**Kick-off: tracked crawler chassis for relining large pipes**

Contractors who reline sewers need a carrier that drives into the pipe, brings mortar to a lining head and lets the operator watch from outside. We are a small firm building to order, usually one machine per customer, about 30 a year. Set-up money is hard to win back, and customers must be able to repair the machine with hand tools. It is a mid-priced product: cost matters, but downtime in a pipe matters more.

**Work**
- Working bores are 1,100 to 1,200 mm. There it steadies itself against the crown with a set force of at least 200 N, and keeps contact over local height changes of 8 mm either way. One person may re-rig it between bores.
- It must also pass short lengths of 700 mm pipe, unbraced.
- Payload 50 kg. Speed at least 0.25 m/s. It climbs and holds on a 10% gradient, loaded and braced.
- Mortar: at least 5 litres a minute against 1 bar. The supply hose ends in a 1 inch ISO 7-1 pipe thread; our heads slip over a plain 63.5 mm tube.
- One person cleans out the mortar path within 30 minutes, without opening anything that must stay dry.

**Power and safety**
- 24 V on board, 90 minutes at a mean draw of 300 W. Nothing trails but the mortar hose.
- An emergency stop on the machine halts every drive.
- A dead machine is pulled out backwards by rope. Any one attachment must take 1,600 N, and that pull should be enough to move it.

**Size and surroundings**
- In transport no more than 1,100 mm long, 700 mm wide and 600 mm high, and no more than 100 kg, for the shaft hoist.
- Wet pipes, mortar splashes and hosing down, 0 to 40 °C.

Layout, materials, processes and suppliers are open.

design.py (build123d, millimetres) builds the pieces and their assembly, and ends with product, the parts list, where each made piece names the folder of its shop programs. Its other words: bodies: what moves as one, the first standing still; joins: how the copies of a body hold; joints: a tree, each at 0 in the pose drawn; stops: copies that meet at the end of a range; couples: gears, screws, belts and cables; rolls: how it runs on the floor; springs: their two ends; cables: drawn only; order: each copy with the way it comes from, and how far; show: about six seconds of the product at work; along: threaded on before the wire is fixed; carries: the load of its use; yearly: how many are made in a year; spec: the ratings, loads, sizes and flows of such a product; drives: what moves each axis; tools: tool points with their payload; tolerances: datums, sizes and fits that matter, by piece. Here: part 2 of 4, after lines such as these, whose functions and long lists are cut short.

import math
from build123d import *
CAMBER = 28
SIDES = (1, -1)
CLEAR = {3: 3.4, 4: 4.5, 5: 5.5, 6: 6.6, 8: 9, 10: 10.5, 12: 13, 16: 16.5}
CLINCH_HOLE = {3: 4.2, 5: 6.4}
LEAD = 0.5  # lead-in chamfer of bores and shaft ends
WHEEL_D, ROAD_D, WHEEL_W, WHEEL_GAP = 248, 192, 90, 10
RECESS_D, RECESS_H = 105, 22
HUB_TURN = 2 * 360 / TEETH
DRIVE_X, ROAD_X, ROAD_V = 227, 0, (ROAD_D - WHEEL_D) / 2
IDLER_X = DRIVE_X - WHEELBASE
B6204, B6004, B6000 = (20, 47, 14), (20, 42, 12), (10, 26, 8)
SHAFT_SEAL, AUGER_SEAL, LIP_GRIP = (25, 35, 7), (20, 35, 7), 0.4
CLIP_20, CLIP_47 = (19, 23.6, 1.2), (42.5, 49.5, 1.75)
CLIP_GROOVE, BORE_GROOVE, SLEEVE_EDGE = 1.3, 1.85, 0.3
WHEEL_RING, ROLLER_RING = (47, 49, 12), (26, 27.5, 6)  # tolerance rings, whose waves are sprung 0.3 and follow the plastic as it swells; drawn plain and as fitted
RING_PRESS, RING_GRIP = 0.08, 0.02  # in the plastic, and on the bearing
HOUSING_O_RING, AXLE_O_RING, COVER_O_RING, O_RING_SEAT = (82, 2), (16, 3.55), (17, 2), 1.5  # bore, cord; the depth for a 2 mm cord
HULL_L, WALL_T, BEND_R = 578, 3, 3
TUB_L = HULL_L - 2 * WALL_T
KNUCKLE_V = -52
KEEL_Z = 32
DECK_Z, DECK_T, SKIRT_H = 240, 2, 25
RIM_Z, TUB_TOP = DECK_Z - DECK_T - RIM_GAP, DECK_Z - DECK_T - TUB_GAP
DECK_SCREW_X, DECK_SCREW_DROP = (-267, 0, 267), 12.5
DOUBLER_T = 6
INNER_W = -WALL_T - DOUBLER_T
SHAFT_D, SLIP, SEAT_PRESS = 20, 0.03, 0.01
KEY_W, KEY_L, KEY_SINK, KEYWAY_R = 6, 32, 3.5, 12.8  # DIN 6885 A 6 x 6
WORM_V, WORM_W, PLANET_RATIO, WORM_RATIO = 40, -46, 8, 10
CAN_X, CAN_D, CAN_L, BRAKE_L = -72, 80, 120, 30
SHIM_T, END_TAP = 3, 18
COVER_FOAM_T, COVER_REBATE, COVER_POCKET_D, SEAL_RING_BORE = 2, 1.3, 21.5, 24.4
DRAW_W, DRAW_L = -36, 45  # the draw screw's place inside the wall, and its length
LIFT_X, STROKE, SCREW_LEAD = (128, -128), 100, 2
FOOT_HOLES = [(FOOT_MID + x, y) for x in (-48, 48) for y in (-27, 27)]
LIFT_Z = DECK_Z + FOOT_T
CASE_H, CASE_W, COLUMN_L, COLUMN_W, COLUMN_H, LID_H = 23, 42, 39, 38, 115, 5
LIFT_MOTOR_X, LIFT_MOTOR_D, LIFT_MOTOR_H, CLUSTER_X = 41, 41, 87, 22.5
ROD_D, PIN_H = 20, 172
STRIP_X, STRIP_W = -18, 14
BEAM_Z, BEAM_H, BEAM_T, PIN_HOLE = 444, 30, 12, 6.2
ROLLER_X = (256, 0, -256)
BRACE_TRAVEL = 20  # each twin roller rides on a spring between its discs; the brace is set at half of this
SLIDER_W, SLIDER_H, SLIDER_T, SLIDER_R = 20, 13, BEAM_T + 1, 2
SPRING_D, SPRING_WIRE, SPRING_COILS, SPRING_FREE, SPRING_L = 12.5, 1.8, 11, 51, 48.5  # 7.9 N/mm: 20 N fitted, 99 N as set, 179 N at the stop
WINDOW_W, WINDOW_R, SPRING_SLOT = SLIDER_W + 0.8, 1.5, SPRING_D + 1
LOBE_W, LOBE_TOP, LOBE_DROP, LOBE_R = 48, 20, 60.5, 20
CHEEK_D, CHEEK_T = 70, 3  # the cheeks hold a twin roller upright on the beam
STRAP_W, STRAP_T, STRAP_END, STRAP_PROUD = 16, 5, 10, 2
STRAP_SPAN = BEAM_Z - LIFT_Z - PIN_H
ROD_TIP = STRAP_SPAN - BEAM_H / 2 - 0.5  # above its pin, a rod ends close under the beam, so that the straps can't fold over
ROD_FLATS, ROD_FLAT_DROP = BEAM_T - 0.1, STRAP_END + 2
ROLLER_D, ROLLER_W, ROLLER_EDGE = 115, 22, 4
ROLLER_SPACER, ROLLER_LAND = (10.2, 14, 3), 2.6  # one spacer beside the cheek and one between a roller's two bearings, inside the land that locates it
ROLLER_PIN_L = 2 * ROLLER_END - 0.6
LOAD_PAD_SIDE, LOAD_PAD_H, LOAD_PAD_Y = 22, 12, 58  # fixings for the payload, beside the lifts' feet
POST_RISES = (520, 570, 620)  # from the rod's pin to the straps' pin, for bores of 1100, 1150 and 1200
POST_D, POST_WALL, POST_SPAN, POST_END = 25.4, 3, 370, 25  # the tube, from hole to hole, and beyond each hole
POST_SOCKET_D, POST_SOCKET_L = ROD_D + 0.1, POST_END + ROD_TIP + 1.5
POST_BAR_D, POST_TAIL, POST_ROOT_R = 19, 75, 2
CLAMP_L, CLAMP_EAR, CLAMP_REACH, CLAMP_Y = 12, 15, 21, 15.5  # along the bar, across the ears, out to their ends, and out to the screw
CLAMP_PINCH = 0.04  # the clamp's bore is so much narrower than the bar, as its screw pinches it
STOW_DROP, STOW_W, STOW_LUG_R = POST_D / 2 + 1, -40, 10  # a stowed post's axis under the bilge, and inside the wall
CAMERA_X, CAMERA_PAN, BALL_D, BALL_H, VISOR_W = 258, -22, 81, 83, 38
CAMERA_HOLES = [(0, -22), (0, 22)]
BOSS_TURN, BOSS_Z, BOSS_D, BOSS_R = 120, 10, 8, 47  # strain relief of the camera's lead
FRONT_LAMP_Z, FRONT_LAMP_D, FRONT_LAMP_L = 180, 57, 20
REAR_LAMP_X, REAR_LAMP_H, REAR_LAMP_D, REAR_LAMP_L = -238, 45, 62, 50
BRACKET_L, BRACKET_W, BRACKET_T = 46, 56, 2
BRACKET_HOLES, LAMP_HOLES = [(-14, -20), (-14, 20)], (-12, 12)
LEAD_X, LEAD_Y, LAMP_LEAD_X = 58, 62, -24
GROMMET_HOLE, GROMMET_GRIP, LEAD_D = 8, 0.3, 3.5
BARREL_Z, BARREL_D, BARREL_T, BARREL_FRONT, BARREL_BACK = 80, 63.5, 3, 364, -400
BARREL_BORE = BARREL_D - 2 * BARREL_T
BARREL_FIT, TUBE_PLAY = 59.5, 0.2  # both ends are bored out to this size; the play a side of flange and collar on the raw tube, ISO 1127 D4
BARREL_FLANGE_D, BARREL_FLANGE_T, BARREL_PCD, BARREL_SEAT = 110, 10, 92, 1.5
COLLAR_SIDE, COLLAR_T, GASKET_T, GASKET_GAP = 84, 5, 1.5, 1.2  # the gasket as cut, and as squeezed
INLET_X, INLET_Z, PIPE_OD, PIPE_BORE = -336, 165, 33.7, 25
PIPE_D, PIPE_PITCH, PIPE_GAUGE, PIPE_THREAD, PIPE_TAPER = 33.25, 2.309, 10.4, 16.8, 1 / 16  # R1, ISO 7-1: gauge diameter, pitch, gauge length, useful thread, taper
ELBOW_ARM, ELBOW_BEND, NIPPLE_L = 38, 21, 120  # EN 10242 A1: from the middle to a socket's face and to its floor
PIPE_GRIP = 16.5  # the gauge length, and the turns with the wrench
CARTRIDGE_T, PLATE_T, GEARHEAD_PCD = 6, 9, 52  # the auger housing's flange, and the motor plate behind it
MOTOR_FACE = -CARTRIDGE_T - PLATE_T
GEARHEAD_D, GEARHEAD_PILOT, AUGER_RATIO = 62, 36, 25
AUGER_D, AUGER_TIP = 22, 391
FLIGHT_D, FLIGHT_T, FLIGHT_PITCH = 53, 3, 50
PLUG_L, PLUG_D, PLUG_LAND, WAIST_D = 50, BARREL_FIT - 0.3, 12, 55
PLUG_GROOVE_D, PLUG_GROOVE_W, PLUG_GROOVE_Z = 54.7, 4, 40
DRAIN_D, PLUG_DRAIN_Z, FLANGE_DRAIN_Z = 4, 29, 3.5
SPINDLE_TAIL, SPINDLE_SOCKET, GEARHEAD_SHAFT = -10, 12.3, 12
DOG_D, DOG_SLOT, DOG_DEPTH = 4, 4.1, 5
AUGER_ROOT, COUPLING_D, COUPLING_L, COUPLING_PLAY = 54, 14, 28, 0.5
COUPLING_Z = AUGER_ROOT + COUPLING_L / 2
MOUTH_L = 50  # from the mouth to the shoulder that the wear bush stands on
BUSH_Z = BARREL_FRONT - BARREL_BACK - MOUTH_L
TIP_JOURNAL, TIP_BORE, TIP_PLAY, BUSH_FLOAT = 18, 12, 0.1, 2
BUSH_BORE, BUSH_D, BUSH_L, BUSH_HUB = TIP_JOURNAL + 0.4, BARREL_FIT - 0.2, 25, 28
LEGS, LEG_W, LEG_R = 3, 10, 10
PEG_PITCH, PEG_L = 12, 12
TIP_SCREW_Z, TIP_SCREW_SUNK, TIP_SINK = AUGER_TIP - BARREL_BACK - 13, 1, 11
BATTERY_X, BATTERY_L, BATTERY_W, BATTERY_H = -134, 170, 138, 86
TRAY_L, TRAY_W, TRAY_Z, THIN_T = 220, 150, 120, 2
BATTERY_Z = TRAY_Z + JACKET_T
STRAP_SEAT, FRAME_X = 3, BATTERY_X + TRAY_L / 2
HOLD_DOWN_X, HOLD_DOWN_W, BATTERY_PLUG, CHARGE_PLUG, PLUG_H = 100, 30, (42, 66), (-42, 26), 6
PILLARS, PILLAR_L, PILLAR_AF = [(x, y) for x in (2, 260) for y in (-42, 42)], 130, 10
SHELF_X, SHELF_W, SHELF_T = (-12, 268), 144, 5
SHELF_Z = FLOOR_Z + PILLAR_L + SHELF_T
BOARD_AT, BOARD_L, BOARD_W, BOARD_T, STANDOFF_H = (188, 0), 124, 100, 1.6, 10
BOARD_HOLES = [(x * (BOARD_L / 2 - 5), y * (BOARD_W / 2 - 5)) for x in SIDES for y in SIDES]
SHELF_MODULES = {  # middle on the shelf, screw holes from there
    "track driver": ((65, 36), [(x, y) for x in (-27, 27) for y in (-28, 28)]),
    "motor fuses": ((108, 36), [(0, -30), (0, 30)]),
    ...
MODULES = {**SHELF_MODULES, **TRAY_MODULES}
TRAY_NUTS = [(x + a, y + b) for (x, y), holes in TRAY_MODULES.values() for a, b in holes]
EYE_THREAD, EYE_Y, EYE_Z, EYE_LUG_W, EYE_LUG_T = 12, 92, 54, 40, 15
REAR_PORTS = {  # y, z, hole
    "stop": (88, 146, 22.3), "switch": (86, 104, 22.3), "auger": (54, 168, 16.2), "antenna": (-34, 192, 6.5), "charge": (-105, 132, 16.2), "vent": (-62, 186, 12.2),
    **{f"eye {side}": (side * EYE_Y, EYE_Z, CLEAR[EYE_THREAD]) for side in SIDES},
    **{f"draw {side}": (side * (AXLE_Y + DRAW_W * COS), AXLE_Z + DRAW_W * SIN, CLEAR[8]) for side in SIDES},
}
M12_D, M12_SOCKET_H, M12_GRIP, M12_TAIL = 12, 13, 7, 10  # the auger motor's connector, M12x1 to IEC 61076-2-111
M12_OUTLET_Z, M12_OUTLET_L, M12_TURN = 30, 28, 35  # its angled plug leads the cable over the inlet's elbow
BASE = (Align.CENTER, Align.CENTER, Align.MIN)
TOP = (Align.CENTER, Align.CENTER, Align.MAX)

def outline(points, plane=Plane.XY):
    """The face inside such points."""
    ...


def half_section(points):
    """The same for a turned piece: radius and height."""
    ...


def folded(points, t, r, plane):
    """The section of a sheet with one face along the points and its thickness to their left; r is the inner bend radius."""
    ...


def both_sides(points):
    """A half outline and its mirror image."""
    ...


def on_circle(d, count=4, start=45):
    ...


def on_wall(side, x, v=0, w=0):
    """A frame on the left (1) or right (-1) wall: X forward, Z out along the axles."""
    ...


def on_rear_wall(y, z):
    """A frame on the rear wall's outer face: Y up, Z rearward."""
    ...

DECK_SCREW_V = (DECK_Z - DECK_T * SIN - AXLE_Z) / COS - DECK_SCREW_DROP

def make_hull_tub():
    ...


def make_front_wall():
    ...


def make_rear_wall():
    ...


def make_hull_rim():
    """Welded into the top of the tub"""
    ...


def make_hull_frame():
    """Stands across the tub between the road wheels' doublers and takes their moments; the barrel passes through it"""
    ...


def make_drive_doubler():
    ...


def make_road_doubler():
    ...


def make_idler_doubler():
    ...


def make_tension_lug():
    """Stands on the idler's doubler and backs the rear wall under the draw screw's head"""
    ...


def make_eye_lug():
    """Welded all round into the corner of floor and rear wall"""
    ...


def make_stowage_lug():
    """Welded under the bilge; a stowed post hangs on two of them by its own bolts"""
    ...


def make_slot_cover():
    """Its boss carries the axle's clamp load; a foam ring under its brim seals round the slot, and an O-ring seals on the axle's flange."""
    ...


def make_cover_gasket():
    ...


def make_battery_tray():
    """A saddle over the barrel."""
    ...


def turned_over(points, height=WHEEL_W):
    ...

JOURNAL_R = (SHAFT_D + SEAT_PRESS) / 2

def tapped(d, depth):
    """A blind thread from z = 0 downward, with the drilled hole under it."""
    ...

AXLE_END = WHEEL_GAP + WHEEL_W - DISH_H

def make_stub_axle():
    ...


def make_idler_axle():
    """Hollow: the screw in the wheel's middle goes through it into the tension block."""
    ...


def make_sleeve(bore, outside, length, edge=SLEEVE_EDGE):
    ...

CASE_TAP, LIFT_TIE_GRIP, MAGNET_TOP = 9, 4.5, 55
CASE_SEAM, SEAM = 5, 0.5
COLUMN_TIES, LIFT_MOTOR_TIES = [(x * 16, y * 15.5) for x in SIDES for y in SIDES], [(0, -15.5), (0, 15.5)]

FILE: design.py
def seam(r, z):
    """The groove where two shells of a round case meet."""
    return [(r, z), (r - SEAM, z), (r - SEAM, z + 2 * SEAM), (r, z + 2 * SEAM)]


def make_lift_motor():
    with BuildPart() as can:
        r, h = LIFT_MOTOR_D / 2, LIFT_MOTOR_H
        revolve(half_section([(18.5, 0), (r, 0), *seam(r, 3), *seam(r, h - 6), (r, h, 2, "R"), (0, h), (0, h - 2), (2.05, h - 2), (2.05, h - 8),
                              (18.5, h - 8), (18.5, MAGNET_TOP), (13.5, MAGNET_TOP), (13.5, 12), (18.5, 12)]), Axis.Z)
        with Locations(*[(x, y, MAGNET_TOP) for x, y in LIFT_MOTOR_TIES]):
            Hole(1.6, MAGNET_TOP)
    return can.part


def make_stepped(steps):
    """A shaft with its wheels: radius and starting height of each step."""
    with BuildPart() as shaft:
        for (r, z), (_, end) in zip(steps, steps[1:]):
            with Locations((0, 0, z)):
                Cylinder(r, end - z, align=BASE)
    return shaft.part


def make_lift_armature():
    return make_stepped([(2, 3.1), (3.9, 11.7), (2, 16.9), (13, 35), (5, 78), (2, 101.9), (0, 107)])


def make_lift_cluster():
    with BuildPart() as cluster:
        add(make_stepped([(5.4, 3.1), (14.4, 11.5), (0, 16.9)]))
        Hole(1.53)
    return cluster.part


def make_lift_screw():
    return make_stepped([(16.9, 4), (6, 10), (4, 16.9), (8, CASE_H + 0.1), (6, CASE_H + 2), (0, CASE_H + COLUMN_H)])


NUT_Z, NUT_H = CASE_H + 2.5, 12


def make_lift_rod():
    """The rod with its plastic nut, which trips the limit switches."""
    with BuildPart() as rod:
        top = PIN_H + ROD_TIP
        revolve(half_section([(0, top), (ROD_D / 2, top, 1), (ROD_D / 2, NUT_Z + NUT_H), (7, NUT_Z + NUT_H), (7, top - 35), (0, top - 35)]), Axis.Z)
        with Locations((0, 0, NUT_Z)):
            Box(26, 26, NUT_H, align=BASE)
            Cylinder(6.05, NUT_H, align=BASE, mode=Mode.SUBTRACT)
        with Locations(*[(0, side * (ROD_FLATS / 2 + 5), PIN_H - ROD_FLAT_DROP) for side in SIDES]):
            Box(ROD_D, 10, 30, align=BASE, mode=Mode.SUBTRACT)
        with Locations(Location((0, 0, PIN_H), (90, 0, 0))):
            Hole(3.05)
    return rod.part


def make_limit_switches():
    """Two microswitches with their plungers on a strip of board"""
    with BuildPart() as strip:
        Box(1, STRIP_W, COLUMN_H - 0.5, align=(Align.MIN, Align.CENTER, Align.MIN))
        with Locations(*[(0, 0, NUT_Z - CASE_H + NUT_H / 2 + z) for z in (0, STROKE - 1)]):
            Box(4, 6, 13, align=(Align.MIN, Align.CENTER, Align.CENTER))
            Box(4.9, 3, 2, align=(Align.MIN, Align.CENTER, Align.CENTER))
    return strip.part


SPRING_SEAT = -SLIDER_H / 2 - SPRING_L


def make_beam():
    """A flat bar, which widens between the discs of each twin roller to a window for its slider and spring; the window's ledges stop the slider"""
    top, ledge = SLIDER_H / 2, -SLIDER_H / 2 - BRACE_TRAVEL
    lobe = outline(both_sides([(LOBE_W / 2, -LOBE_DROP, LOBE_R, "R"), (LOBE_W / 2, LOBE_TOP, 4, "R")]))
    window = outline(both_sides([(SPRING_SLOT / 2, SPRING_SEAT, 0.5, "R"), (SPRING_SLOT / 2, ledge, 0.5, "R"), (WINDOW_W / 2, ledge, WINDOW_R, "R"), (WINDOW_W / 2, top, WINDOW_R, "R")]))
    with BuildPart() as beam:
        with BuildSketch() as plate:
            Rectangle(ROLLER_X[0] - ROLLER_X[-1], BEAM_H)
            with Locations(*[(x, 0) for x in ROLLER_X]):
                add(lobe)
            fillet(plate.vertices().filter_by_position(Axis.Y, -BEAM_H / 2 - 0.1, -BEAM_H / 2 + 0.1), BEAM_T / 2)
            with Locations(*[(x, 0) for x in ROLLER_X]):
                add(window, mode=Mode.SUBTRACT)
        extrude(amount=BEAM_T / 2, both=True)
        with Locations(*[(x, 0) for x in LIFT_X]):
            Hole(PIN_HOLE / 2)
    return beam.part


def make_roller_slider():
    """Carries a roller's axle in the beam's window. It is thicker than the beam, so that the cheeks clamp it and leave the beam free"""
    with BuildPart() as slider:
        with BuildSketch():
            RectangleRounded(SLIDER_W, SLIDER_H, SLIDER_R)
        extrude(amount=SLIDER_T / 2, both=True)
        Hole(B6000[0] / 2)
    return slider.part


def make_roller_cheek():
    """Guides the slider on the beam's face, and keeps the spring in its window"""
    return make_sleeve(ROLLER_SPACER[0], CHEEK_D, CHEEK_T, 0)


def make_brace_spring():
    return make_sleeve(SPRING_D - 2 * SPRING_WIRE, SPRING_D, SPRING_L, 0)


def make_beam_strap():
    with BuildPart() as strap:
        low = -STRAP_SPAN - STRAP_END
        extrude(outline(both_sides([(STRAP_W / 2, low, 3, "R"), (STRAP_W / 2, BEAM_H / 2 + STRAP_PROUD, 1, "R")])), STRAP_T)
        with Locations((0, 0), (0, -STRAP_SPAN)):
            Hole(PIN_HOLE / 2)
    return strap.part


POST_BORE, POST_TOP = POST_D - 2 * POST_WALL, POST_SPAN + POST_END
POST_SOCKET = [(POST_SOCKET_D / 2, -POST_END, LEAD), (POST_SOCKET_D / 2, POST_SOCKET_L - POST_END), (POST_BORE / 2, POST_SOCKET_L - POST_END + 1)]
POST_MOUTH = [(POST_BORE / 2, POST_TOP, LEAD)]
POST_TUBE_HOLES = (0, POST_SPAN)


def make_post_tube():
    """Its socket fits a lift's 20 mm rod and is bolted through the rod's pin hole, at z = 0; a second bolt sets the bar in it"""
    with BuildPart() as tube:
        revolve(half_section([(POST_D / 2, POST_TOP, LEAD), (POST_D / 2, -POST_END, LEAD)] + POST_SOCKET + POST_MOUTH), Axis.Z)
        with Locations(*[Location((0, 0, z), (90, 0, 0)) for z in POST_TUBE_HOLES]):
            Hole(PIN_HOLE / 2)
    return tube.part


POST_BAR_HOLES = [0] + [POST_SPAN - rise for rise in POST_RISES]
POST_BAR_END = POST_BAR_HOLES[-1] - POST_TAIL


def make_post_bar():
    """Slides in the tube, with a hole for each rise. Its head has the flats and pin hole of a lift's rod, at z = 0, and takes the beam's straps with their bolt"""
    r, flat = POST_BAR_D / 2, ROD_FLATS / 2
    with BuildPart() as bar:
        revolve(half_section([(0, POST_BAR_END), (r, POST_BAR_END, 1), (r, ROD_TIP, 1), (0, ROD_TIP)]), Axis.Z)
        root = -ROD_FLAT_DROP - POST_ROOT_R
        with BuildSketch(Plane.YZ):
            for side in SIDES:
                add(outline([(side * flat, ROD_TIP), (side * flat, root, POST_ROOT_R, "R"), (side * POST_BAR_D, root), (side * POST_BAR_D, ROD_TIP)]))
        extrude(amount=r, both=True, mode=Mode.SUBTRACT)
        with Locations(*[Location((0, 0, z), (90, 0, 0)) for z in POST_BAR_HOLES]):
            Hole(PIN_HOLE / 2)
    return bar.part


def make_post_clamp():
    """Grips the bar and stands on the tube's mouth, so that the beam can't drop while the bolts are out. It is no wider toward the bilge than the tube"""
    with BuildPart() as clamp:
        with BuildSketch():
            Circle(POST_D / 2)
            Rectangle(CLAMP_EAR, CLAMP_REACH, align=(Align.CENTER, Align.MIN))
            Circle((POST_BAR_D - CLAMP_PINCH) / 2, mode=Mode.SUBTRACT)
            Rectangle(2, POST_D, align=(Align.CENTER, Align.MIN), mode=Mode.SUBTRACT)
        extrude(amount=CLAMP_L / 2, both=True)
        with Locations(Location((CLAMP_EAR / 2, CLAMP_Y, 0), (0, 90, 0))):
            Hole(2.5)
            Hole(CLEAR[5] / 2, CLAMP_EAR / 2)
    return clamp.part


ROLLER_OUTSIDE = [(ROLLER_D / 2, 0, ROLLER_EDGE, "R"), (ROLLER_D / 2, ROLLER_W, ROLLER_EDGE, "R")]
ROLLER_SEAT_R = (ROLLER_RING[1] - RING_PRESS) / 2
ROLLER_SEAT = [(ROLLER_SEAT_R, 0, 1), (ROLLER_SEAT_R, (ROLLER_W - ROLLER_LAND) / 2), (11, (ROLLER_W - ROLLER_LAND) / 2)]
ROLLER_INSIDE = turned_over(ROLLER_SEAT, ROLLER_W) + ROLLER_SEAT[::-1]


def make_roller():
    with BuildPart() as roller:
        revolve(half_section(ROLLER_OUTSIDE + ROLLER_INSIDE), Axis.Z)
    return roller.part


ROLLER_PIN_D, ROLLER_TAP = B6000[0] - 0.02, 11


def make_roller_axle():
    with BuildPart() as axle:
        Cylinder(ROLLER_PIN_D / 2, ROLLER_PIN_L)
        chamfer(axle.edges().filter_by(GeomType.CIRCLE), LEAD)
        for turn in (0, 180):
            revolve(Rot(turn, 0, 0) * Pos(0, 0, ROLLER_PIN_L / 2) * tapped(5, ROLLER_TAP), Axis.Z, mode=Mode.SUBTRACT)
    return axle.part


def make_roller_spacer():
    return make_sleeve(*ROLLER_SPACER, 0)


# Camera and lamps, bought units

CAMERA_BASE_H, SMALL_TAP = 30, 10


def make_camera_base():
    with BuildPart() as base:
        h = CAMERA_BASE_H
        revolve(half_section([(0, 0), (42.5, 0), (42.5, 4, 1.5, "R"), (38.5, 4), (39.5, h), (12, h), (12, h + 5), (15, h + 5), (15, h + 8), (0, h + 8)]), Axis.Z)
        with PolarLocations(42, 4, 20):
            Cylinder(3, 3, align=BASE)
        with Locations(Rot(0, 0, BOSS_TURN) * Location((BOSS_R, 0, BOSS_Z), (0, 90, 0))):
            Cylinder(BOSS_D / 2, 12, align=TOP)
        with Locations(*CAMERA_HOLES):
            Cylinder(2, SMALL_TAP, align=BASE, mode=Mode.SUBTRACT)
    return base.part


def make_camera_shell():
    """The white ball with its skirt, which pans; the eye looks out through its slot."""
    r, h = BALL_D / 2, CAMERA_BASE_H
    with BuildPart() as shell:
        revolve(half_section([(12.1, h + 0.2), (40, h + 0.2), (40, h + 7, 4, "R"), (25, h + 15, 6, "R"), (r - 6, BALL_H - 18), (0, BALL_H - 18), (0, h + 8.2),
                              (15.2, h + 8.2), (15.2, h + 4.9), (12.1, h + 4.9)]), Axis.Z)
        with Locations((0, 0, BALL_H)):
            Sphere(r)
            Sphere(r - 1.5, mode=Mode.SUBTRACT)
        with BuildSketch(Plane((0, 0, BALL_H), x_dir=(0, 1, 0), z_dir=(math.cos(math.radians(16)), 0, math.sin(math.radians(16))))):
            SlotOverall(70, VISOR_W, rotation=90)
        extrude(amount=r, mode=Mode.SUBTRACT)
    return shell.part


def make_camera_eye():
    with BuildPart() as eye:
        r = BALL_D / 2 - 1.6
        Sphere(r, rotation=(90, 0, 0))
        with Locations(Plane.YZ.offset(r - 3)):
            Cylinder(8, 5, align=BASE, mode=Mode.SUBTRACT)
            Cylinder(4, 1.5, align=BASE)
    return eye.part


LENS_R, LENS_T, BEZEL = 24.5, 2, 1


def bezel(h):
    """A lamp's mouth, from its face to the floor under the lens."""
    return [(LENS_R - BEZEL, h), (LENS_R - BEZEL, h - BEZEL), (LENS_R, h - BEZEL), (LENS_R, h - BEZEL - LENS_T), (0, h - BEZEL - LENS_T)]


def lamp_cups(d, z):
    """Three reflector cups under the lens."""
    return [Pos(x, y, z) for x, y in on_circle(0.42 * d, 3, 90)]


def make_front_lamp():
    with BuildPart() as lamp:
        r, h = FRONT_LAMP_D / 2, FRONT_LAMP_L
        revolve(half_section([(0, -14), (8, -14), (8, 0), (r - 1.5, 0), (r - 1.5, 4), (r, 4), *seam(r, h - 7), (r, h, 1.5), *bezel(h)]), Axis.Z)
        with Locations(*lamp_cups(FRONT_LAMP_D, h - BEZEL - LENS_T)):
            Cone(3, 9.5, 9, align=TOP, mode=Mode.SUBTRACT)
    return lamp.part


def make_rear_lamp():
    with BuildPart() as lamp:
        r, h = REAR_LAMP_D / 2, REAR_LAMP_L
        revolve(half_section([(0, 0), (r - 2, 0, 4, "R"), (r - 1, 15), (r - 3, 15), (r - 3, 17), (r, 17), *seam(r, h - 9), (r, h, 1.5), *bezel(h)]), Axis.Z)
        with PolarLocations(r - 2, 20):
            Box(10, 2.5, 15, align=BASE, mode=Mode.SUBTRACT)
        with Locations(*lamp_cups(FRONT_LAMP_D, h - BEZEL - LENS_T)):
            Cone(3, 9.5, 9, align=TOP, mode=Mode.SUBTRACT)
        with Locations(*[(y, 0) for y in LAMP_HOLES]):
            Cylinder(2, SMALL_TAP, align=BASE, mode=Mode.SUBTRACT)
    return lamp.part


def make_lamp_lens():
    return make_stepped([(LENS_R, 0), (0, LENS_T)])


def make_lamp_bracket():
    with BuildPart() as bracket:
        t, top = BRACKET_T, REAR_LAMP_H + 8
        extrude(folded([(t - BRACKET_L, 0), (t, 0), (t, top)], t, t, Plane.XZ), BRACKET_W / 2, both=True)
        for side in SIDES:
            extrude(outline([(side * BRACKET_W / 2, 12), (side * 18, top), (side * BRACKET_W, top), (side * BRACKET_W, 12)], Plane.YZ), t, mode=Mode.SUBTRACT)
        with Locations(*[(x, y, t) for x, y in BRACKET_HOLES]):
            Hole(CLEAR[5] / 2, t)
        with Locations(Plane.YZ.offset(t)):
            with Locations(*[(y, REAR_LAMP_H) for y in LAMP_HOLES]):
                Hole(CLEAR[4] / 2, t)
        with Locations((LAMP_LEAD_X, 0, t)):
            Hole(GROMMET_HOLE / 2, t)
    return bracket.part


# Barrel and auger. Z runs forward from the rear face of the barrel's flange, Y is up.

TUBE_Z = BARREL_FLANGE_T - BARREL_SEAT
BARREL_L = BARREL_FRONT - BARREL_BACK - TUBE_Z
INLET_AT = INLET_X - BARREL_BACK - TUBE_Z
INLET_TOP = INLET_Z - BARREL_Z - ELBOW_ARM + PIPE_GRIP
STUB_FOOT, STUB_LEAD = 25, 1.5
PIPE_TIP = PIPE_D - PIPE_GAUGE * PIPE_TAPER
STUB_OUTSIDE = [(PIPE_TIP / 2, INLET_TOP, STUB_LEAD), (PIPE_OD / 2, INLET_TOP - (PIPE_OD - PIPE_TIP) / PIPE_TAPER), (PIPE_OD / 2, STUB_FOOT)]


def radial(r, z, turn=0):
    """A frame on a round piece's outside, looking out; turn counts from the top."""
    return Rot(0, 0, turn) * Location((0, r, z), (-90, 0, 0))


def pegs(z):
    """Where two screws in the barrel's underside peg the lowest leg of the wear bush, if that starts at z."""
    return [radial(BARREL_D / 2, z + (BUSH_L + side * PEG_PITCH) / 2, 180) for side in SIDES]


PLUG_SEAT_L = PLUG_L - TUBE_Z + 0.5
BARREL_REAR = [(BARREL_FIT / 2, 0, SLEEVE_EDGE), (BARREL_FIT / 2, PLUG_SEAT_L), (BARREL_BORE / 2, PLUG_SEAT_L + (BARREL_FIT - BARREL_BORE) / 2)]
BARREL_MOUTH = [(BARREL_FIT / 2, BARREL_L, LEAD), (BARREL_FIT / 2, BARREL_L - MOUTH_L), (BARREL_BORE / 2, BARREL_L - MOUTH_L)]


def make_barrel():
    """Raw tube round the flight, which clears it by 2 mm; the seats of the housing's O-ring and of the wear bush are bored, the first after welding."""
    with BuildPart() as barrel:
        revolve(half_section([(BARREL_D / 2, BARREL_L), (BARREL_D / 2, 0)] + BARREL_REAR + BARREL_MOUTH[::-1]), Axis.Z)
        with Locations(radial(BARREL_D / 2, INLET_AT)):
            Hole(PIPE_BORE / 2, BARREL_D / 2)
        with Locations(*pegs(BUSH_Z - TUBE_Z)):
            Hole(2, 2 * BARREL_T)
    return barrel.part


BUSH_INSIDE = [(BUSH_BORE / 2, 0, LEAD), (BUSH_BORE / 2, BUSH_L, 1)]
BUSH_OUTSIDE = [(BUSH_D / 2, BUSH_L), (BUSH_D / 2, 0, SLEEVE_EDGE)]
PEG_HOLE, PEG_DEPTH = 4.2, PEG_L + 1
WINDOW_TURNS = [90 + k * 360 / LEGS for k in range(LEGS)]


def bush_window():
    """The room between two legs of the wear bush; it opens toward +X."""
    half = math.pi / LEGS
    apex, reach = LEG_W / 2 / math.sin(half), 1.5 * BUSH_D
    with BuildSketch(mode=Mode.PRIVATE) as window:
        Polygon((apex, 0), *[(apex + reach * math.cos(half), -side * reach * math.sin(half)) for side in SIDES], align=None)
        Circle(BUSH_HUB / 2, mode=Mode.SUBTRACT)
        fillet(window.vertices().group_by(Axis.X)[0], LEG_R)
    return window.sketch.face()


def make_wear_bush():
    """A hanger bearing on three legs, between which the mortar passes. It carries the auger's journal, stands on the barrel's shoulder and is renewed from the mouth"""
    windows = [Rot(0, 0, turn) * bush_window() for turn in WINDOW_TURNS]
    with BuildPart() as bush:
        revolve(half_section(BUSH_INSIDE + BUSH_OUTSIDE), Axis.Z)
        extrude(windows, BUSH_L, mode=Mode.SUBTRACT)
        with Locations(*pegs(0)):
            Hole(PEG_HOLE / 2, PEG_DEPTH)
    return bush.part


def make_inlet_stub():
    """Saddled to the barrel, which lies along X; R1 taper thread at the top."""
    with BuildPart() as stub:
        revolve(half_section([(PIPE_BORE / 2, INLET_TOP)] + STUB_OUTSIDE + [(PIPE_BORE / 2, STUB_FOOT)]), Axis.Z)
        Cylinder(BARREL_D / 2, 2 * PIPE_OD, rotation=(0, 90, 0), mode=Mode.SUBTRACT)
    return stub.part


def make_collar(t):
    """Its screws line up with the holes of the barrel's flange, through which a driver reaches them."""
    with BuildPart() as collar:
        with BuildSketch():
            RectangleRounded(COLLAR_SIDE, COLLAR_SIDE, 9)
        extrude(amount=t)
        Hole(BARREL_D / 2 + TUBE_PLAY)
        with Locations(*on_circle(BARREL_PCD)):
            Hole(3)
    return collar.part


def make_barrel_collar():
    return make_collar(COLLAR_T)


def make_collar_gasket():
    return make_collar(GASKET_T)


FLANGE_OUTSIDE = [(BARREL_FLANGE_D / 2, 0, 1), (BARREL_FLANGE_D / 2, BARREL_FLANGE_T, 1)]
FLANGE_INSIDE = [(31, 0, LEAD), (31, 6), (BARREL_FIT / 2, TUBE_Z), (BARREL_D / 2 + TUBE_PLAY, TUBE_Z), (BARREL_D / 2 + TUBE_PLAY, BARREL_FLANGE_T)]


def make_barrel_flange():
    """Its cone leads the housing's O-ring into the tube; whatever passes the seals drips from the hole in its underside."""
    with BuildPart() as flange:
        revolve(half_section(FLANGE_OUTSIDE + FLANGE_INSIDE[::-1]), Axis.Z)
        with Locations(*on_circle(BARREL_PCD)):
            Hole(3)
        with Locations(radial(BARREL_FLANGE_D / 2, FLANGE_DRAIN_Z, 180)):
            Hole(DRAIN_D / 2, BARREL_FLANGE_D / 2)
    return flange.part


SPINDLE_SHOULDER, SEAL_FLOOR = 2 * B6004[2], PLUG_L - 2 * AUGER_SEAL[2]
PLUG_FLANGE = [(BARREL_FLANGE_D / 2, -CARTRIDGE_T, LEAD), (BARREL_FLANGE_D / 2, 0, LEAD)]
PLUG_WAIST = [(WAIST_D / 2, 0), (WAIST_D / 2, PLUG_L - PLUG_LAND), (PLUG_D / 2, PLUG_L - PLUG_LAND)]
PLUG_NOSE = [(PLUG_D / 2, PLUG_L, 1)]
PLUG_SEAL_BORE = [(AUGER_SEAL[1] / 2, PLUG_L, 0.8), (AUGER_SEAL[1] / 2, SEAL_FLOOR), (13, SEAL_FLOOR)]
PLUG_BEARING_BORE = [(B6004[1] / 2, -CARTRIDGE_T, 0.8), (B6004[1] / 2, SPINDLE_SHOULDER), (18.5, SPINDLE_SHOULDER), (18.5, SEAL_FLOOR - 3), (13, SEAL_FLOOR - 3)]
PLATE_TIES, PLATE_TIE_SINK = on_circle(BARREL_PCD, 2, 0), 9.2


def make_auger_housing():
    """Plugs the barrel right behind the inlet. Two seals with grease between stand on a shoulder; a drained room parts them from the two bearings.
    For washing, the auger's tip comes off; four screws then free it with motor and auger."""
    with BuildPart() as housing:
        revolve(half_section(PLUG_FLANGE + PLUG_WAIST + PLUG_NOSE + PLUG_SEAL_BORE + PLUG_BEARING_BORE[::-1]), Axis.Z)
        with BuildSketch(Plane.XY.offset(PLUG_GROOVE_Z)):
            Circle(PLUG_D)
            Circle(PLUG_GROOVE_D / 2, mode=Mode.SUBTRACT)
        extrude(amount=PLUG_GROOVE_W, mode=Mode.SUBTRACT)
        with Locations(*on_circle(BARREL_PCD)):
            Hole(CLEAR[6] / 2)
        with Locations(*PLATE_TIES):
            CounterSinkHole(CLEAR[4] / 2, PLATE_TIE_SINK / 2, CARTRIDGE_T, 90)
        with Locations(radial(WAIST_D / 2, PLUG_DRAIN_Z, 180)):
            Hole(DRAIN_D / 2, WAIST_D / 2)
    return housing.part


PLATE_PILOT = CARTRIDGE_T - 0.2  # reaches to the bearings
PLATE_OUTSIDE = [(BARREL_FLANGE_D / 2, -PLATE_T, 1), (BARREL_FLANGE_D / 2, 0, LEAD), (B6004[1] / 2 - SLIP, 0), (B6004[1] / 2 - SLIP, PLATE_PILOT, LEAD)]
PLATE_INSIDE = [(GEARHEAD_PILOT / 2, -PLATE_T, LEAD), (GEARHEAD_PILOT / 2, PLATE_PILOT)]
PLATE_SINK, PLATE_SINK_D = 5.5, 9.5


def make_motor_plate():
    with BuildPart() as plate:
        revolve(half_section(PLATE_OUTSIDE + PLATE_INSIDE[::-1]), Axis.Z)
        with Locations(*on_circle(BARREL_PCD)):
            Hole(CLEAR[6] / 2)
        with Locations(*PLATE_TIES):
            Hole(2)
        with Locations(*on_circle(GEARHEAD_PCD, start=0)):
            CounterBoreHole(CLEAR[5] / 2, PLATE_SINK_D / 2, PLATE_SINK, PLATE_T)
    return plate.part


SOCKET_L, SOCKET_DRILL = 17, 11.5
SLINGER_R, SLINGER_TOP, TRACK_R, TRACK_END = 12.5, SPINDLE_SHOULDER + 3, AUGER_SEAL[0] / 2, PLUG_L + 1
SPINDLE_END = AUGER_ROOT + COUPLING_L

SPINDLE_BACK = [(SHAFT_D / 2 - SLIP / 2, SPINDLE_TAIL, LEAD), (SHAFT_D / 2 - SLIP / 2, -CLIP_GROOVE), (JOURNAL_R, 0), (JOURNAL_R, SPINDLE_SHOULDER), (SLINGER_R, SPINDLE_SHOULDER)]
SPINDLE_FRONT = [(SLINGER_R, SLINGER_TOP), (TRACK_R, SLINGER_TOP), (TRACK_R, TRACK_END), (TRACK_R - 1.5, AUGER_ROOT), (COUPLING_D / 2, AUGER_ROOT), (COUPLING_D / 2, SPINDLE_END, 1)]


def make_auger_spindle():
    """Its seal track is hardened and ground, with a cone that leads the lips on; the collar slings leaks off into the drain."""
    with BuildPart() as spindle:
        floor, r = SPINDLE_TAIL + SOCKET_L, SOCKET_DRILL / 2
        socket = [(0, floor + 1 + 0.6 * r), (r, floor + 1), (r, floor), (SPINDLE_SOCKET / 2, floor), (SPINDLE_SOCKET / 2, SPINDLE_TAIL, SLEEVE_EDGE)]
        revolve(half_section(socket + SPINDLE_BACK + SPINDLE_FRONT + [(0, SPINDLE_END)]), Axis.Z)
        with BuildSketch():
            Circle(SHAFT_D)
            Circle(CLIP_20[0] / 2, mode=Mode.SUBTRACT)
        extrude(amount=-CLIP_GROOVE, mode=Mode.SUBTRACT)
        with Locations((0, 0, SPINDLE_TAIL)):
            Box(2 * SHAFT_D, DOG_SLOT, DOG_DEPTH, align=BASE, mode=Mode.SUBTRACT)
        with Locations(Location((0, 0, SPINDLE_TAIL + DOG_DEPTH), (0, 90, 0))):
            Hole(DOG_SLOT / 2)
        with Locations(Location((0, 0, COUPLING_Z), (0, 90, 0))):
            Hole(CLEAR[5] / 2)
    return spindle.part


AUGER_END = AUGER_TIP - BARREL_BACK
AUGER_SOCKET_D, AUGER_SOCKET_L = COUPLING_D + COUPLING_PLAY, COUPLING_L + 3
TIP_Z, TIP_SHOULDER = BUSH_Z - BUSH_FLOAT, BUSH_Z + BUSH_L + BUSH_FLOAT
AUGER_SPIGOT = [((TIP_BORE - TIP_PLAY) / 2, AUGER_END, 1), ((TIP_BORE - TIP_PLAY) / 2, TIP_Z), (AUGER_D / 2, TIP_Z)]
TIP_OUTSIDE = [(TIP_JOURNAL / 2, TIP_Z, 1), (TIP_JOURNAL / 2, TIP_SHOULDER, 1, "R"), (AUGER_D / 2, TIP_SHOULDER), (AUGER_D / 2, AUGER_END)]
TIP_SCREW = radial(AUGER_D / 2, TIP_SCREW_Z)


def make_auger_shaft():
    """Its socket has play on the spindle, so that the wear bush, and no bending, holds its front end up."""
    with BuildPart() as shaft:
        floor, r = AUGER_ROOT + AUGER_SOCKET_L, AUGER_SOCKET_D / 2
        revolve(half_section([(0, floor + 0.6 * r), (r, floor), (r, AUGER_ROOT, SLEEVE_EDGE), (AUGER_D / 2, AUGER_ROOT), *AUGER_SPIGOT[::-1], (0, AUGER_END)]), Axis.Z)
        with Locations(Location((0, 0, COUPLING_Z), (0, 90, 0))):
            Hole(CLEAR[5] / 2)
        with Locations(TIP_SCREW):
            Hole(CLEAR[4] / 2)
    return shaft.part


def make_auger_tip():
    """The auger's journal and its last turn: a wear part, which goes through the bush onto the shaft's spigot and is held by a cross screw."""
    with BuildPart() as tip:
        revolve(half_section(TIP_OUTSIDE + [(TIP_BORE / 2, AUGER_END), (TIP_BORE / 2, TIP_Z, LEAD)]), Axis.Z)
        with Locations(TIP_SCREW):
            Hole(2)
            CounterSinkHole(CLEAR[4] / 2, TIP_SINK / 2, AUGER_D / 2, 90)
    return tip.part


def make_flight(turns):
    """Right-handed helicoid flighting, sold by the metre."""
    with BuildPart() as flight:
        r, count = AUGER_D / 2 + 0.05, math.ceil(turns)
        blade = half_section([(r, 0), (FLIGHT_D / 2, 0), (FLIGHT_D / 2, FLIGHT_T), (r, FLIGHT_T)])
        turn = Solid.sweep(blade, Wire([Edge.make_helix(FLIGHT_PITCH, turns / count * FLIGHT_PITCH, r)]), is_frenet=True)
        add([Pos(0, 0, k * FLIGHT_PITCH) * turn for k in range(count)], clean=False)
    return flight.part


# Auger gearmotor, a bought unit. Z runs rearward from its face.

NOSE_L, RING_L, SHIELD_L, AUGER_CAN_L, NOSE_TAP = 10, 56, 10, 81, 8.5
AUGER_TIES, AUGER_TIE_GRIP, AUGER_STACK = on_circle(55, 4), 6, RING_L + 2 * SHIELD_L + AUGER_CAN_L


def make_gearhead_nose():
    with BuildPart() as nose:
        r = GEARHEAD_D / 2
        revolve(half_section([(6.05, -2.5), (GEARHEAD_PILOT / 2 - SLIP, -2.5, LEAD), (GEARHEAD_PILOT / 2 - SLIP, 0), (r, 0, LEAD), (r, NOSE_L), (6.05, NOSE_L)]), Axis.Z)
        with Locations(*on_circle(GEARHEAD_PCD, start=0)):
            Cylinder(2.5, NOSE_TAP, align=BASE, mode=Mode.SUBTRACT)
        with Locations(*[(x, y, NOSE_L) for x, y in AUGER_TIES]):
            Hole(1.5, AUGER_TIE_GRIP + 1)
    return nose.part


def make_tied_shell(bore, outside, length):
    with BuildPart() as shell:
        add(make_sleeve(bore, outside, length, 0))
        with Locations(*AUGER_TIES):
            Hole(1.6)
    return shell.part


def make_gearhead_ring():
    return make_tied_shell(50, GEARHEAD_D, RING_L)


DOG_Z = MOTOR_FACE - SPINDLE_TAIL - DOG_D / 2 - 2


def make_gearhead_output():
    """Output shaft and planet carrier."""
    with BuildPart() as output:
        add(make_stepped([(GEARHEAD_SHAFT / 2, -21), (9, -3.8), (6, -2.6), (24, NOSE_L + 0.1), (0, NOSE_L + RING_L - 8)]))
        with Locations((0, 0, NOSE_L + RING_L - 8)):
            Hole(6.2, 14)
        with Locations(Location((0, 0, DOG_Z), (0, 90, 0))):
            Hole(DOG_D / 2)
    return output.part


def make_motor_shield():
    with BuildPart() as shield:
        revolve(half_section([(4.05, 0), (GEARHEAD_D / 2 + 0.5, 0), (GEARHEAD_D / 2 + 0.5, SHIELD_L, 2, "R"), (4.05, SHIELD_L)]), Axis.Z)
        with Locations(*AUGER_TIES):
            Hole(1.6)
    return shield.part


def make_auger_motor():
    return make_tied_shell(42, GEARHEAD_D + 1, AUGER_CAN_L)


def make_auger_armature():
    return make_stepped([(6, -20), (4, -0.1), (20.4, SHIELD_L + 6), (10, SHIELD_L + 66), (4, SHIELD_L + AUGER_CAN_L - 0.1), (0, 2 * SHIELD_L + AUGER_CAN_L - 1)])


def make_elbow():
    """Malleable 1 inch elbow; one socket looks down, the other to -X."""
    with BuildPart() as elbow:
        r = ELBOW_BEND
        for radius, mode in ((20.5, Mode.ADD), (15, Mode.SUBTRACT)):
            with BuildSketch(Plane.XY.offset(-r)):
                Circle(radius)
            revolve(axis=Axis((-r, 0, -r), (0, -1, 0)), revolution_arc=90, mode=mode)
        mouth = [(PIPE_D / 2, (PIPE_OD - PIPE_D) / PIPE_TAPER - ELBOW_ARM), (PIPE_OD / 2, -ELBOW_ARM)]  # as the taper thread spreads it
        socket = half_section(mouth + [(23, -ELBOW_ARM, 1.5, "R"), (23, 7 - ELBOW_ARM, 1.5, "R"), (20.5, 7 - ELBOW_ARM), (20.5, -r), (PIPE_D / 2, -r)])
        revolve(socket, Axis.Z)
        revolve(Rot(0, 90, 0) * socket, Axis.X)
    return elbow.part


def make_nipple():
    with BuildPart() as nipple:
        r, bore = PIPE_D / 2, 13.6
        revolve(half_section([(bore, 0), (r, 0, 1.2), (r, 22), (PIPE_OD / 2, 22.5), (PIPE_OD / 2, NIPPLE_L - 19), (r, NIPPLE_L - 18.5), (r, NIPPLE_L, 1.2), (bore, NIPPLE_L)]), Axis.Z)
    return nipple.part


# Boards and switchgear

SHELF_TAPS = [(x + a, y + b) for (x, y), holes in [*SHELF_MODULES.values(), (BOARD_AT, BOARD_HOLES)] for a, b in holes]


def make_board_plate():
    with BuildPart() as plate:
        with BuildSketch():
            with Locations((sum(SHELF_X) / 2, 0)):
                RectangleRounded(SHELF_X[1] - SHELF_X[0], SHELF_W, 6)
        extrude(amount=SHELF_T)
        with Locations(*PILLARS):
            Hole(CLEAR[5] / 2)
        with Locations(*SHELF_TAPS):
            Hole(1.5)
    return plate.part


PILLAR_TAP = 14


def make_pillar():
    with BuildPart() as pillar:
        with BuildSketch():
            RegularPolygon(PILLAR_AF / 2, 6, major_radius=False)
        extrude(amount=PILLAR_L)
        for end in (Pos(0, 0, PILLAR_L), Rot(180, 0, 0)):
            revolve(end * tapped(5, PILLAR_TAP), Axis.Z, mode=Mode.SUBTRACT)
    return pillar.part


def make_control_board():
    with BuildPart() as board:
        with BuildSketch():
            RectangleRounded(BOARD_L, BOARD_W, 3)
        extrude(amount=BOARD_T)
        with Locations(*BOARD_HOLES):
            Hole(1.6)
    return board.part


MODULE_FOOT = 3.5


def make_module(name, foot, blocks):
    """A bought module: its foot with the screw holes, and blocks on it (x, y, length, width, height)."""
    with BuildPart() as module:
        with BuildSketch():
            RectangleRounded(*foot, 2)
        extrude(amount=MODULE_FOOT)
        for x, y, length, width, height in blocks:
            with Locations((x, y, MODULE_FOOT)):
                Box(length, width, height, align=BASE)
        with Locations(*[(x, y, MODULE_FOOT) for x, y in MODULES[name][1]]):
            Hole(CLEAR[3] / 2, MODULE_FOOT)
    return module.part


def make_track_driver():
    fins = [(x, 0, 2, 36, 18) for x in range(-16, 17, 8)]
    return make_module("track driver", (63, 65), [(0, 0, 40, 40, 6), (0, 26, 42, 11, 14), (-25, 0, 11, 24, 14), (26, 0, 8, 20, 10), *fins])


def make_auger_driver():
    return make_module("auger driver", (50, 50), [(0, 0, 28, 28, 20), (-4, -20, 22, 9, 12), (-6, 20, 24, 9, 12), (20, -4, 6, 14, 10)])


def make_contactor():
    return make_module("contactor", (34, 60), [(0, 0, 32, 38, 26), (-8, 11, 8, 8, 31), (8, 11, 8, 8, 31)])


def make_fuse_holder():
    return make_module("fuse holder", (20, 64), [(0, 0, 20, 44, 18)])


def make_twin_fuses(name):
    return make_module(name, (14, 68), [(0, 0, 14, 48, 16)])


def make_charge_fuse():
    return make_module("charge fuse", (14, 40), [(0, 0, 14, 22, 14)])


def make_charge_diode():
    return make_module("charge diode", (14, 40), [(0, 0, 14, 22, 9)])


def make_receiver():
    return make_module("receiver", (22, 48), [(0, 0, 22, 32, 12)])


def make_tilt_sensor():
    return make_module("tilt sensor", (40, 18), [(0, 0, 24, 18, 6)])


def make_battery():
    with BuildPart() as battery:
        Box(BATTERY_L, BATTERY_W, BATTERY_H, align=BASE)
        fillet(battery.edges().filter_by(Axis.Z), 6)
        with Locations((-BATTERY_L / 2, 0), (BATTERY_L / 2, 0)):
            Box(2 * STRAP_SEAT, HOLD_DOWN_W + 0.6, BATTERY_H, align=BASE, mode=Mode.SUBTRACT)
        with Locations((BATTERY_L / 2, *BATTERY_PLUG), (-BATTERY_L / 2, *CHARGE_PLUG)):
            Box(2 * PLUG_H, 26, 12)  # keyed sockets
    return battery.part


# Panel parts: z = 0 on the panel's outer face

def make_stop_button():
    with BuildPart() as button:
        revolve(half_section([(0, -36), (10, -36), (10, -14), (11, -14), (11, 0), (15, 0), (15, 8, 1), (9, 8), (9, 14), (19, 14), (19, 23, 6, "R"), (0, 23)]), Axis.Z)
    return button.part


def make_main_switch():
    with BuildPart() as switch:
        revolve(half_section([(0, -34), (10, -34), (10, -14), (11, -14), (11, 0), (16, 0), (16, 6, 1), (0, 6)]), Axis.Z)
        with Locations((0, 0, 6)):
            Box(8, 28, 12, align=BASE)
    return switch.part


def make_panel_fitting(thread, inside, head, height):
    with BuildPart() as fitting:
        revolve(half_section([(0, -inside), (thread / 2, -inside, LEAD), (thread / 2, 0), (head / 2, 0), (head / 2, height, 1), (0, height)]), Axis.Z)
    return fitting.part


def make_antenna():
    with BuildPart() as antenna:
        revolve(half_section([(0, -11), (3, -11), (3, 0), (5, 0), (5, 12), (0, 12)]), Axis.Z)
        with Locations((0, 0, 12)):
            Sphere(5.5)
        with Locations(Location((0, 0, 12), (45, 0, 0))):
            Cone(4.5, 3, 62, align=BASE)
    return antenna.part


EYE_SHANK = 20.5


def make_eye_bolt():
    """DIN 580 M12; its collar seats flat on the wall."""
    with BuildPart() as eye:
        add(make_panel_fitting(EYE_THREAD, EYE_SHANK, 30, 10))
        with Locations(Location((0, 0, 26.5), (0, 90, 0))):
            Torus(21, 6)
    return eye.part


def make_auger_socket():
    """The auger's motor is unplugged here for repair only, and stays plugged in for washing; the contacts are not drawn"""
    with BuildPart() as jack:
        add(make_panel_fitting(16, M12_TAIL, 16, M12_SOCKET_H))
        with BuildSketch():
            RegularPolygon(10, 6, major_radius=False)
        extrude(amount=4)
        with Locations((0, 0, M12_SOCKET_H)):
            Hole(M12_D / 2, M12_GRIP + 1)
    return jack.part


def make_auger_plug():
    """Moulded onto the motor's lead, which leaves along X; its coupling screw is drawn as one with it"""
    with BuildPart() as plug:
        r, face, neck, back = M12_D / 2, M12_SOCKET_H, M12_SOCKET_H + 9, M12_OUTLET_Z + 8
        revolve(half_section([(0, face - M12_GRIP), (r, face - M12_GRIP, LEAD), (r, face), (8, face, LEAD), (8, neck, LEAD), (7.5, neck), (7.5, back, 1.5, "R"), (0, back)]), Axis.Z)
        with Locations(Location((0, 0, M12_OUTLET_Z), (0, 90, 0))):
            Cylinder(5.5, M12_OUTLET_L, align=BASE)
    return plug.part


def make_cable_clip():
    with BuildPart() as clip:
        extrude(outline(both_sides([(20, 0), (20, 2), (16, 2), (16, 12, 3, "R")]), Plane.YZ), 6, both=True)
        extrude(outline(both_sides([(14.5, 2), (14.5, 10.5, 1.5, "R")]), Plane.YZ), 6, both=True, mode=Mode.SUBTRACT)
    return clip.part


def make_grommet(bore, hole, lip, panel):
    """Its neck is wider than the hole, and its groove narrower than the panel."""
    with BuildPart() as grommet:
        r, neck, rim, high = bore / 2, hole / 2 + GROMMET_GRIP, hole / 2 + lip, 0.5 + lip / 2
        upper = [(r, high), (rim, high, 0.8, "R"), (rim, -GROMMET_GRIP), (neck, -GROMMET_GRIP)]
        revolve(half_section(upper + [(a, -panel - z, *c) for a, z, *c in upper[::-1]]), Axis.Z)
    return grommet.part


# Standard parts

def make_screw(kind, d, length):
    """ISO 4762 cap, ISO 7380 button, ISO 7045 pan or ISO 10642 countersunk head."""
    r, key = d / 2, {3: 2.5, 4: 3, 5: 4, 6: 5, 8: 6, 10: 8}[d]
    if kind == "cap":
        wide, high = {3: 5.5, 4: 7, 5: 8.5, 6: 10, 8: 13, 10: 16}[d] / 2, d
        head = [(r, 0), (wide, 0), (wide, high, 0.1 * d)]
    elif kind == "countersunk":
        high, key, head = 0, {3: 2, 4: 2.5, 5: 3}[d], [(r, -0.62 * d), (1.12 * d, 0)]
    else:
        wide, high = {("button", 5): (4.75, 2.75), ("pan", 4): (4, 3.1), ("pan", 5): (4.75, 3.7)}[kind, d]
        key, head = key - 1, [(r, 0), (wide, 0), (wide, high, 0.75 * high, "R")]
    with BuildPart() as screw:
        revolve(half_section([(0, -length), (r, -length, 0.1 * d), *head, (0, high)]), Axis.Z)
        with BuildSketch(Plane.XY.offset(high)):
            if kind == "pan":
                Rectangle(0.9 * d, 0.2 * d)
                Rectangle(0.2 * d, 0.9 * d)
            else:
                RegularPolygon(key / 2, 6, major_radius=False)
        extrude(amount=-0.4 * d, mode=Mode.SUBTRACT)
    return screw.part


def make_tie_rod(d, length):
    """Holds the shells of a bought drive together."""
    return make_stepped([(d / 2, -length), (0.8 * d, 0), (0, 0.55 * d)])


def make_nut(d, flats, height, collar=0):
    with BuildPart() as nut:
        with BuildSketch():
            RegularPolygon(flats / 2, 6, major_radius=False)
        extrude(amount=height)
        Cylinder(0.47 * flats, height + collar, align=BASE)
        Hole(d / 2)
    return nut.part


def make_draw_screw():
    with BuildPart() as bolt:
        with BuildSketch():
            RegularPolygon(6.5, 6, major_radius=False)
        extrude(amount=5.3)
        Cylinder(4, DRAW_L, align=TOP)
    return bolt.part


def make_clinch_nut(d):
    with BuildPart() as nut:
        Cylinder({3: 3.15, 5: 4.35}[d], {3: 1.5, 5: 2}[d], align=BASE)
        Cylinder(CLINCH_HOLE[d] / 2, 0.9, align=TOP)
        Hole(d / 2)
    return nut.part


def make_standoff():
    with BuildPart() as standoff:
        with BuildSketch():
            RegularPolygon(2.75, 6, major_radius=False)
        extrude(amount=STANDOFF_H)
        Cylinder(1.5, 5, align=TOP)
        with Locations((0, 0, STANDOFF_H)):
            Hole(1.5, 8)
    return standoff.part


RACE = {B6204: 28.6, B6004: 27, B6000: 15.1}


def make_inner_ring(size):
    with BuildPart() as ring:
        r, race, w = size[0] / 2, RACE[size] / 2, size[2]
        revolve(half_section([(r, 0, 0.6), (race, 0), (race, w), (r, w, 0.6)]), Axis.Z)
    return ring.part


def make_outer_ring(size):
    """With balls, cage and both seals."""
    with BuildPart() as ring:
        race, r, w = RACE[size] / 2 + 0.05, size[1] / 2, size[2]
        lip = r - 0.4 * (r - race)
        revolve(half_section([(race, 0.3), (lip, 0.3), (lip, 0), (r, 0, 0.6), (r, w, 0.6), (lip, w), (lip, w - 0.3), (race, w - 0.3)]), Axis.Z)
    return ring.part


def make_lip_seal(size):
    with BuildPart() as seal:
        r, out, w = size[0] / 2, size[1] / 2, size[2]
        revolve(half_section([(r + 0.3, 0.8), (r + 1.2, 0.5), (r + 1.5, w - 1.5), (out - 1.5, w - 1.5), (out - 1.5, 0), (out, 0), (out, w, 0.4), (r + 0.6, w), (r - LIP_GRIP, 1.6)]), Axis.Z)
    return seal.part


def make_mortar_seal():
    """Solid polyurethane: its face has no pocket in which mortar could set."""
    with BuildPart() as seal:
        r, out, w = AUGER_SEAL[0] / 2, AUGER_SEAL[1] / 2, AUGER_SEAL[2]
        revolve(half_section([(r - LIP_GRIP, 0), (out, 0), (out, w, 0.4), (r + 1.5, w), (r + 1.5, 4)]), Axis.Z)
    return seal.part


def make_o_ring(bore, cord):
    with BuildPart() as ring:
        Torus((bore + cord) / 2, cord / 2)
    return ring.part


def make_split_ring(size, gap=4):
    """A circlip, a tolerance ring or a spring pin."""
    with BuildPart() as ring:
        add(make_sleeve(*size, 0))
        Box(size[1], gap, 2 * size[2], align=(Align.MIN, Align.CENTER, Align.CENTER), mode=Mode.SUBTRACT)
    return ring.part


def make_tolerance_ring(size):
    return make_split_ring((size[0] - RING_GRIP, *size[1:]), 2)


def make_key():
    with BuildPart() as key:
        with BuildSketch(Plane.YZ):
            SlotOverall(KEY_L, KEY_W, rotation=90)
        extrude(amount=KEY_W)
    return key.part


# Where things stand

FLIP = Rot(180, 0, 0)
DRIVES = [on_wall(side, DRIVE_X) for side in SIDES]
HUBS = [on_wall(side, DRIVE_X) * Rot(0, 0, -side * HUB_TURN) for side in SIDES]
MOTORS = [on_wall(side, DRIVE_X + CAN_X, WORM_V, WORM_W) * Rot(0, -90, 0) for side in SIDES]
IDLERS = [on_wall(side, IDLER_X) for side in SIDES]
ROADS = [on_wall(side, ROAD_X, ROAD_V) for side in SIDES]
AXLES = IDLERS + ROADS
SKIRT_SCREWS = [on_wall(side, x, DECK_SCREW_V) for side in SIDES for x in DECK_SCREW_X]
LIFTS = [Pos(x, 0, LIFT_Z) for x in LIFT_X]
ROLLERS = [Location((x, 0, BEAM_Z), (-90 * side, 0, 0)) for x in ROLLER_X for side in SIDES]
BEAM_BOLTS = [Location((x, 0, z), (90, 0, 0)) for x in LIFT_X for z in (BEAM_Z, BEAM_Z - STRAP_SPAN)]
STOW_X, STOW_V = POST_RISES[0] / 2, KNUCKLE_V - STOW_DROP
STOWED_FEET, STOWED_HEADS = ([on_wall(side, x, STOW_V, STOW_W) * Rot(0, 90, 90) for side in SIDES] for x in (-STOW_X, STOW_X))
STOW_ENDS = [(side, x, across / 2) for side in SIDES for x, across in ((-STOW_X, POST_D), (STOW_X, ROD_FLATS))]
STOW_LUGS = [on_wall(side, x, STOW_V, STOW_W + half) * Rot(0, 0, 90 - 90 * side) for side, x, half in STOW_ENDS]
STOW_BOLTS = [on_wall(side, x, STOW_V, STOW_W - half) for side, x, half in STOW_ENDS]
CLAMPS = [place * Pos(0, 0, POST_TOP - POST_RISES[0] + CLAMP_L / 2) * Rot(0, 90 - 90 * side, 0) for place, side in zip(STOWED_HEADS, SIDES)]
LOAD_PADS = [Pos(x, side * LOAD_PAD_Y, DECK_Z) for x in LIFT_X for side in SIDES]
CAMERA = Pos(CAMERA_X, 0, DECK_Z)
FRONT_LAMP = Location(Plane((HULL_L / 2, 0, FRONT_LAMP_Z), x_dir=(0, 1, 0), z_dir=(1, 0, 0)))
REAR_LAMP = Location(Plane((REAR_LAMP_X, 0, DECK_Z + REAR_LAMP_H), x_dir=(0, -1, 0), z_dir=(-1, 0, 0)))
BARREL = Location(Plane((BARREL_BACK, 0, BARREL_Z), x_dir=(0, 1, 0), z_dir=(1, 0, 0)))
GEARHEAD = BARREL * Pos(0, 0, MOTOR_FACE) * FLIP
COUPLING = BARREL * Location((0, 0, COUPLING_Z), (0, 90, 0))
REAR = -HULL_L / 2 - BARREL_BACK  # the rear wall, along the barrel
PORTS = {name: on_rear_wall(y, z) for name, (y, z, _) in REAR_PORTS.items()}
EYES, DRAWS = ([PORTS[f"{name} {side}"] for side in SIDES] for name in ("eye", "draw"))
AUGER_PLUG = PORTS["auger"] * Rot(0, 0, M12_TURN)
PACK = Pos(BATTERY_X, 0, BATTERY_Z)
SEATS = {name: Pos(*middle, SHELF_Z if name in SHELF_MODULES else TRAY_Z) for name, (middle, _) in MODULES.items()}
BOARD = Pos(*BOARD_AT, SHELF_Z + STANDOFF_H)
HOLD_DOWNS = [Pos(BATTERY_X + side * HOLD_DOWN_X, 0, TRAY_Z) for side in SIDES]
FEET = [Pos(x + a, b, DECK_Z) for x in LIFT_X for a, b in FOOT_HOLES]
BRACKET_FEET = [Pos(REAR_LAMP_X + a, b, DECK_Z) for a, b in BRACKET_HOLES]
CAP_W = WHEEL_GAP + WHEEL_W - RECESS_H
WHEEL_BEARINGS = (WHEEL_GAP, AXLE_END - B6204[2])


def up(z):
    return Pos(0, 0, z)


def on_helix(turns):
    """Where the auger's flight has made so many turns."""
    return BARREL * up(AUGER_ROOT + turns * FLIGHT_PITCH) * Rot(0, 0, 180 + 360 * turns)


def copies(part, places):
    return [place * part for place in places]


def around(places, spots, z=0):
    return [place * Pos(x, y, z) for place in places for x, y in spots]


def lifted(places, *heights):
    return [place * up(z) for place in places for z in heights]


def behind(places, z):
    """On the far side of a wall, looking inward."""
    return [place * up(-z) * FLIP for place in places]


if __name__ == "__main__":
    assembly = Compound(children=[
        Location() * make_hull_tub(),  # Hull tub-1
        Plane.YZ.offset(TUB_L / 2).location * make_front_wall(),  # Front wall-1
        Plane.YZ.offset(-HULL_L / 2).location * make_rear_wall(),  # Rear wall-1
        up(RIM_Z - WALL_T) * make_hull_rim(),  # Hull rim-1
        *copies(make_drive_doubler(), lifted(DRIVES, INNER_W)),  # Drive doubler
        *copies(make_road_doubler(), [ROADS[0] * up(-WALL_T) * FLIP, ROADS[1] * up(INNER_W)]),  # Road doubler
        Plane.YZ.offset(FRAME_X).location * make_hull_frame(),  # Hull frame-1
        *copies(make_idler_doubler(), lifted(IDLERS, INNER_W)),  # Idler doubler
        *copies(make_tension_lug(), [place * Rot(0, 0, -side * (90 + CAMBER)) * up(-WALL_T - DOUBLER_T) for place, side in zip(DRAWS, SIDES)]),  # Tension lug
        *copies(make_eye_lug(), lifted(EYES, -WALL_T - EYE_LUG_T)),  # Eye lug
        *copies(make_stowage_lug(), STOW_LUGS),  # Stowage lug
        Pos(BATTERY_X, 0) * make_battery_tray(),  # Battery tray-1
        *copies(make_clinch_nut(5), behind(SKIRT_SCREWS, WALL_T)),  # Wall nut
        *copies(make_clinch_nut(3), behind(around([up(TRAY_Z)], TRAY_NUTS), THIN_T)),  # Tray nut
        *copies(make_clinch_nut(5), around([BARREL], on_circle(BARREL_PCD), REAR + WALL_T) + behind(HOLD_DOWNS, THIN_T) + behind(FEET, DECK_T + THIN_T)),  # Clinch nut
        *copies(make_stepped([(2.5, 0), (0, 12)]), around([up(KEEL_Z)], PILLARS)),  # Floor stud

        *copies(make_idler_axle(), IDLERS),  # Idler axle
        *copies(make_stub_axle(), ROADS),  # Stub axle
        *copies(make_slot_cover(), IDLERS),  # Slot cover
        *copies(make_cover_gasket(), lifted(IDLERS, COVER_REBATE - COVER_FOAM_T)),  # Cover gasket
        *copies(make_o_ring(*COVER_O_RING), lifted(IDLERS, SHIM_T - O_RING_SEAT / 2)),  # Cover O-ring
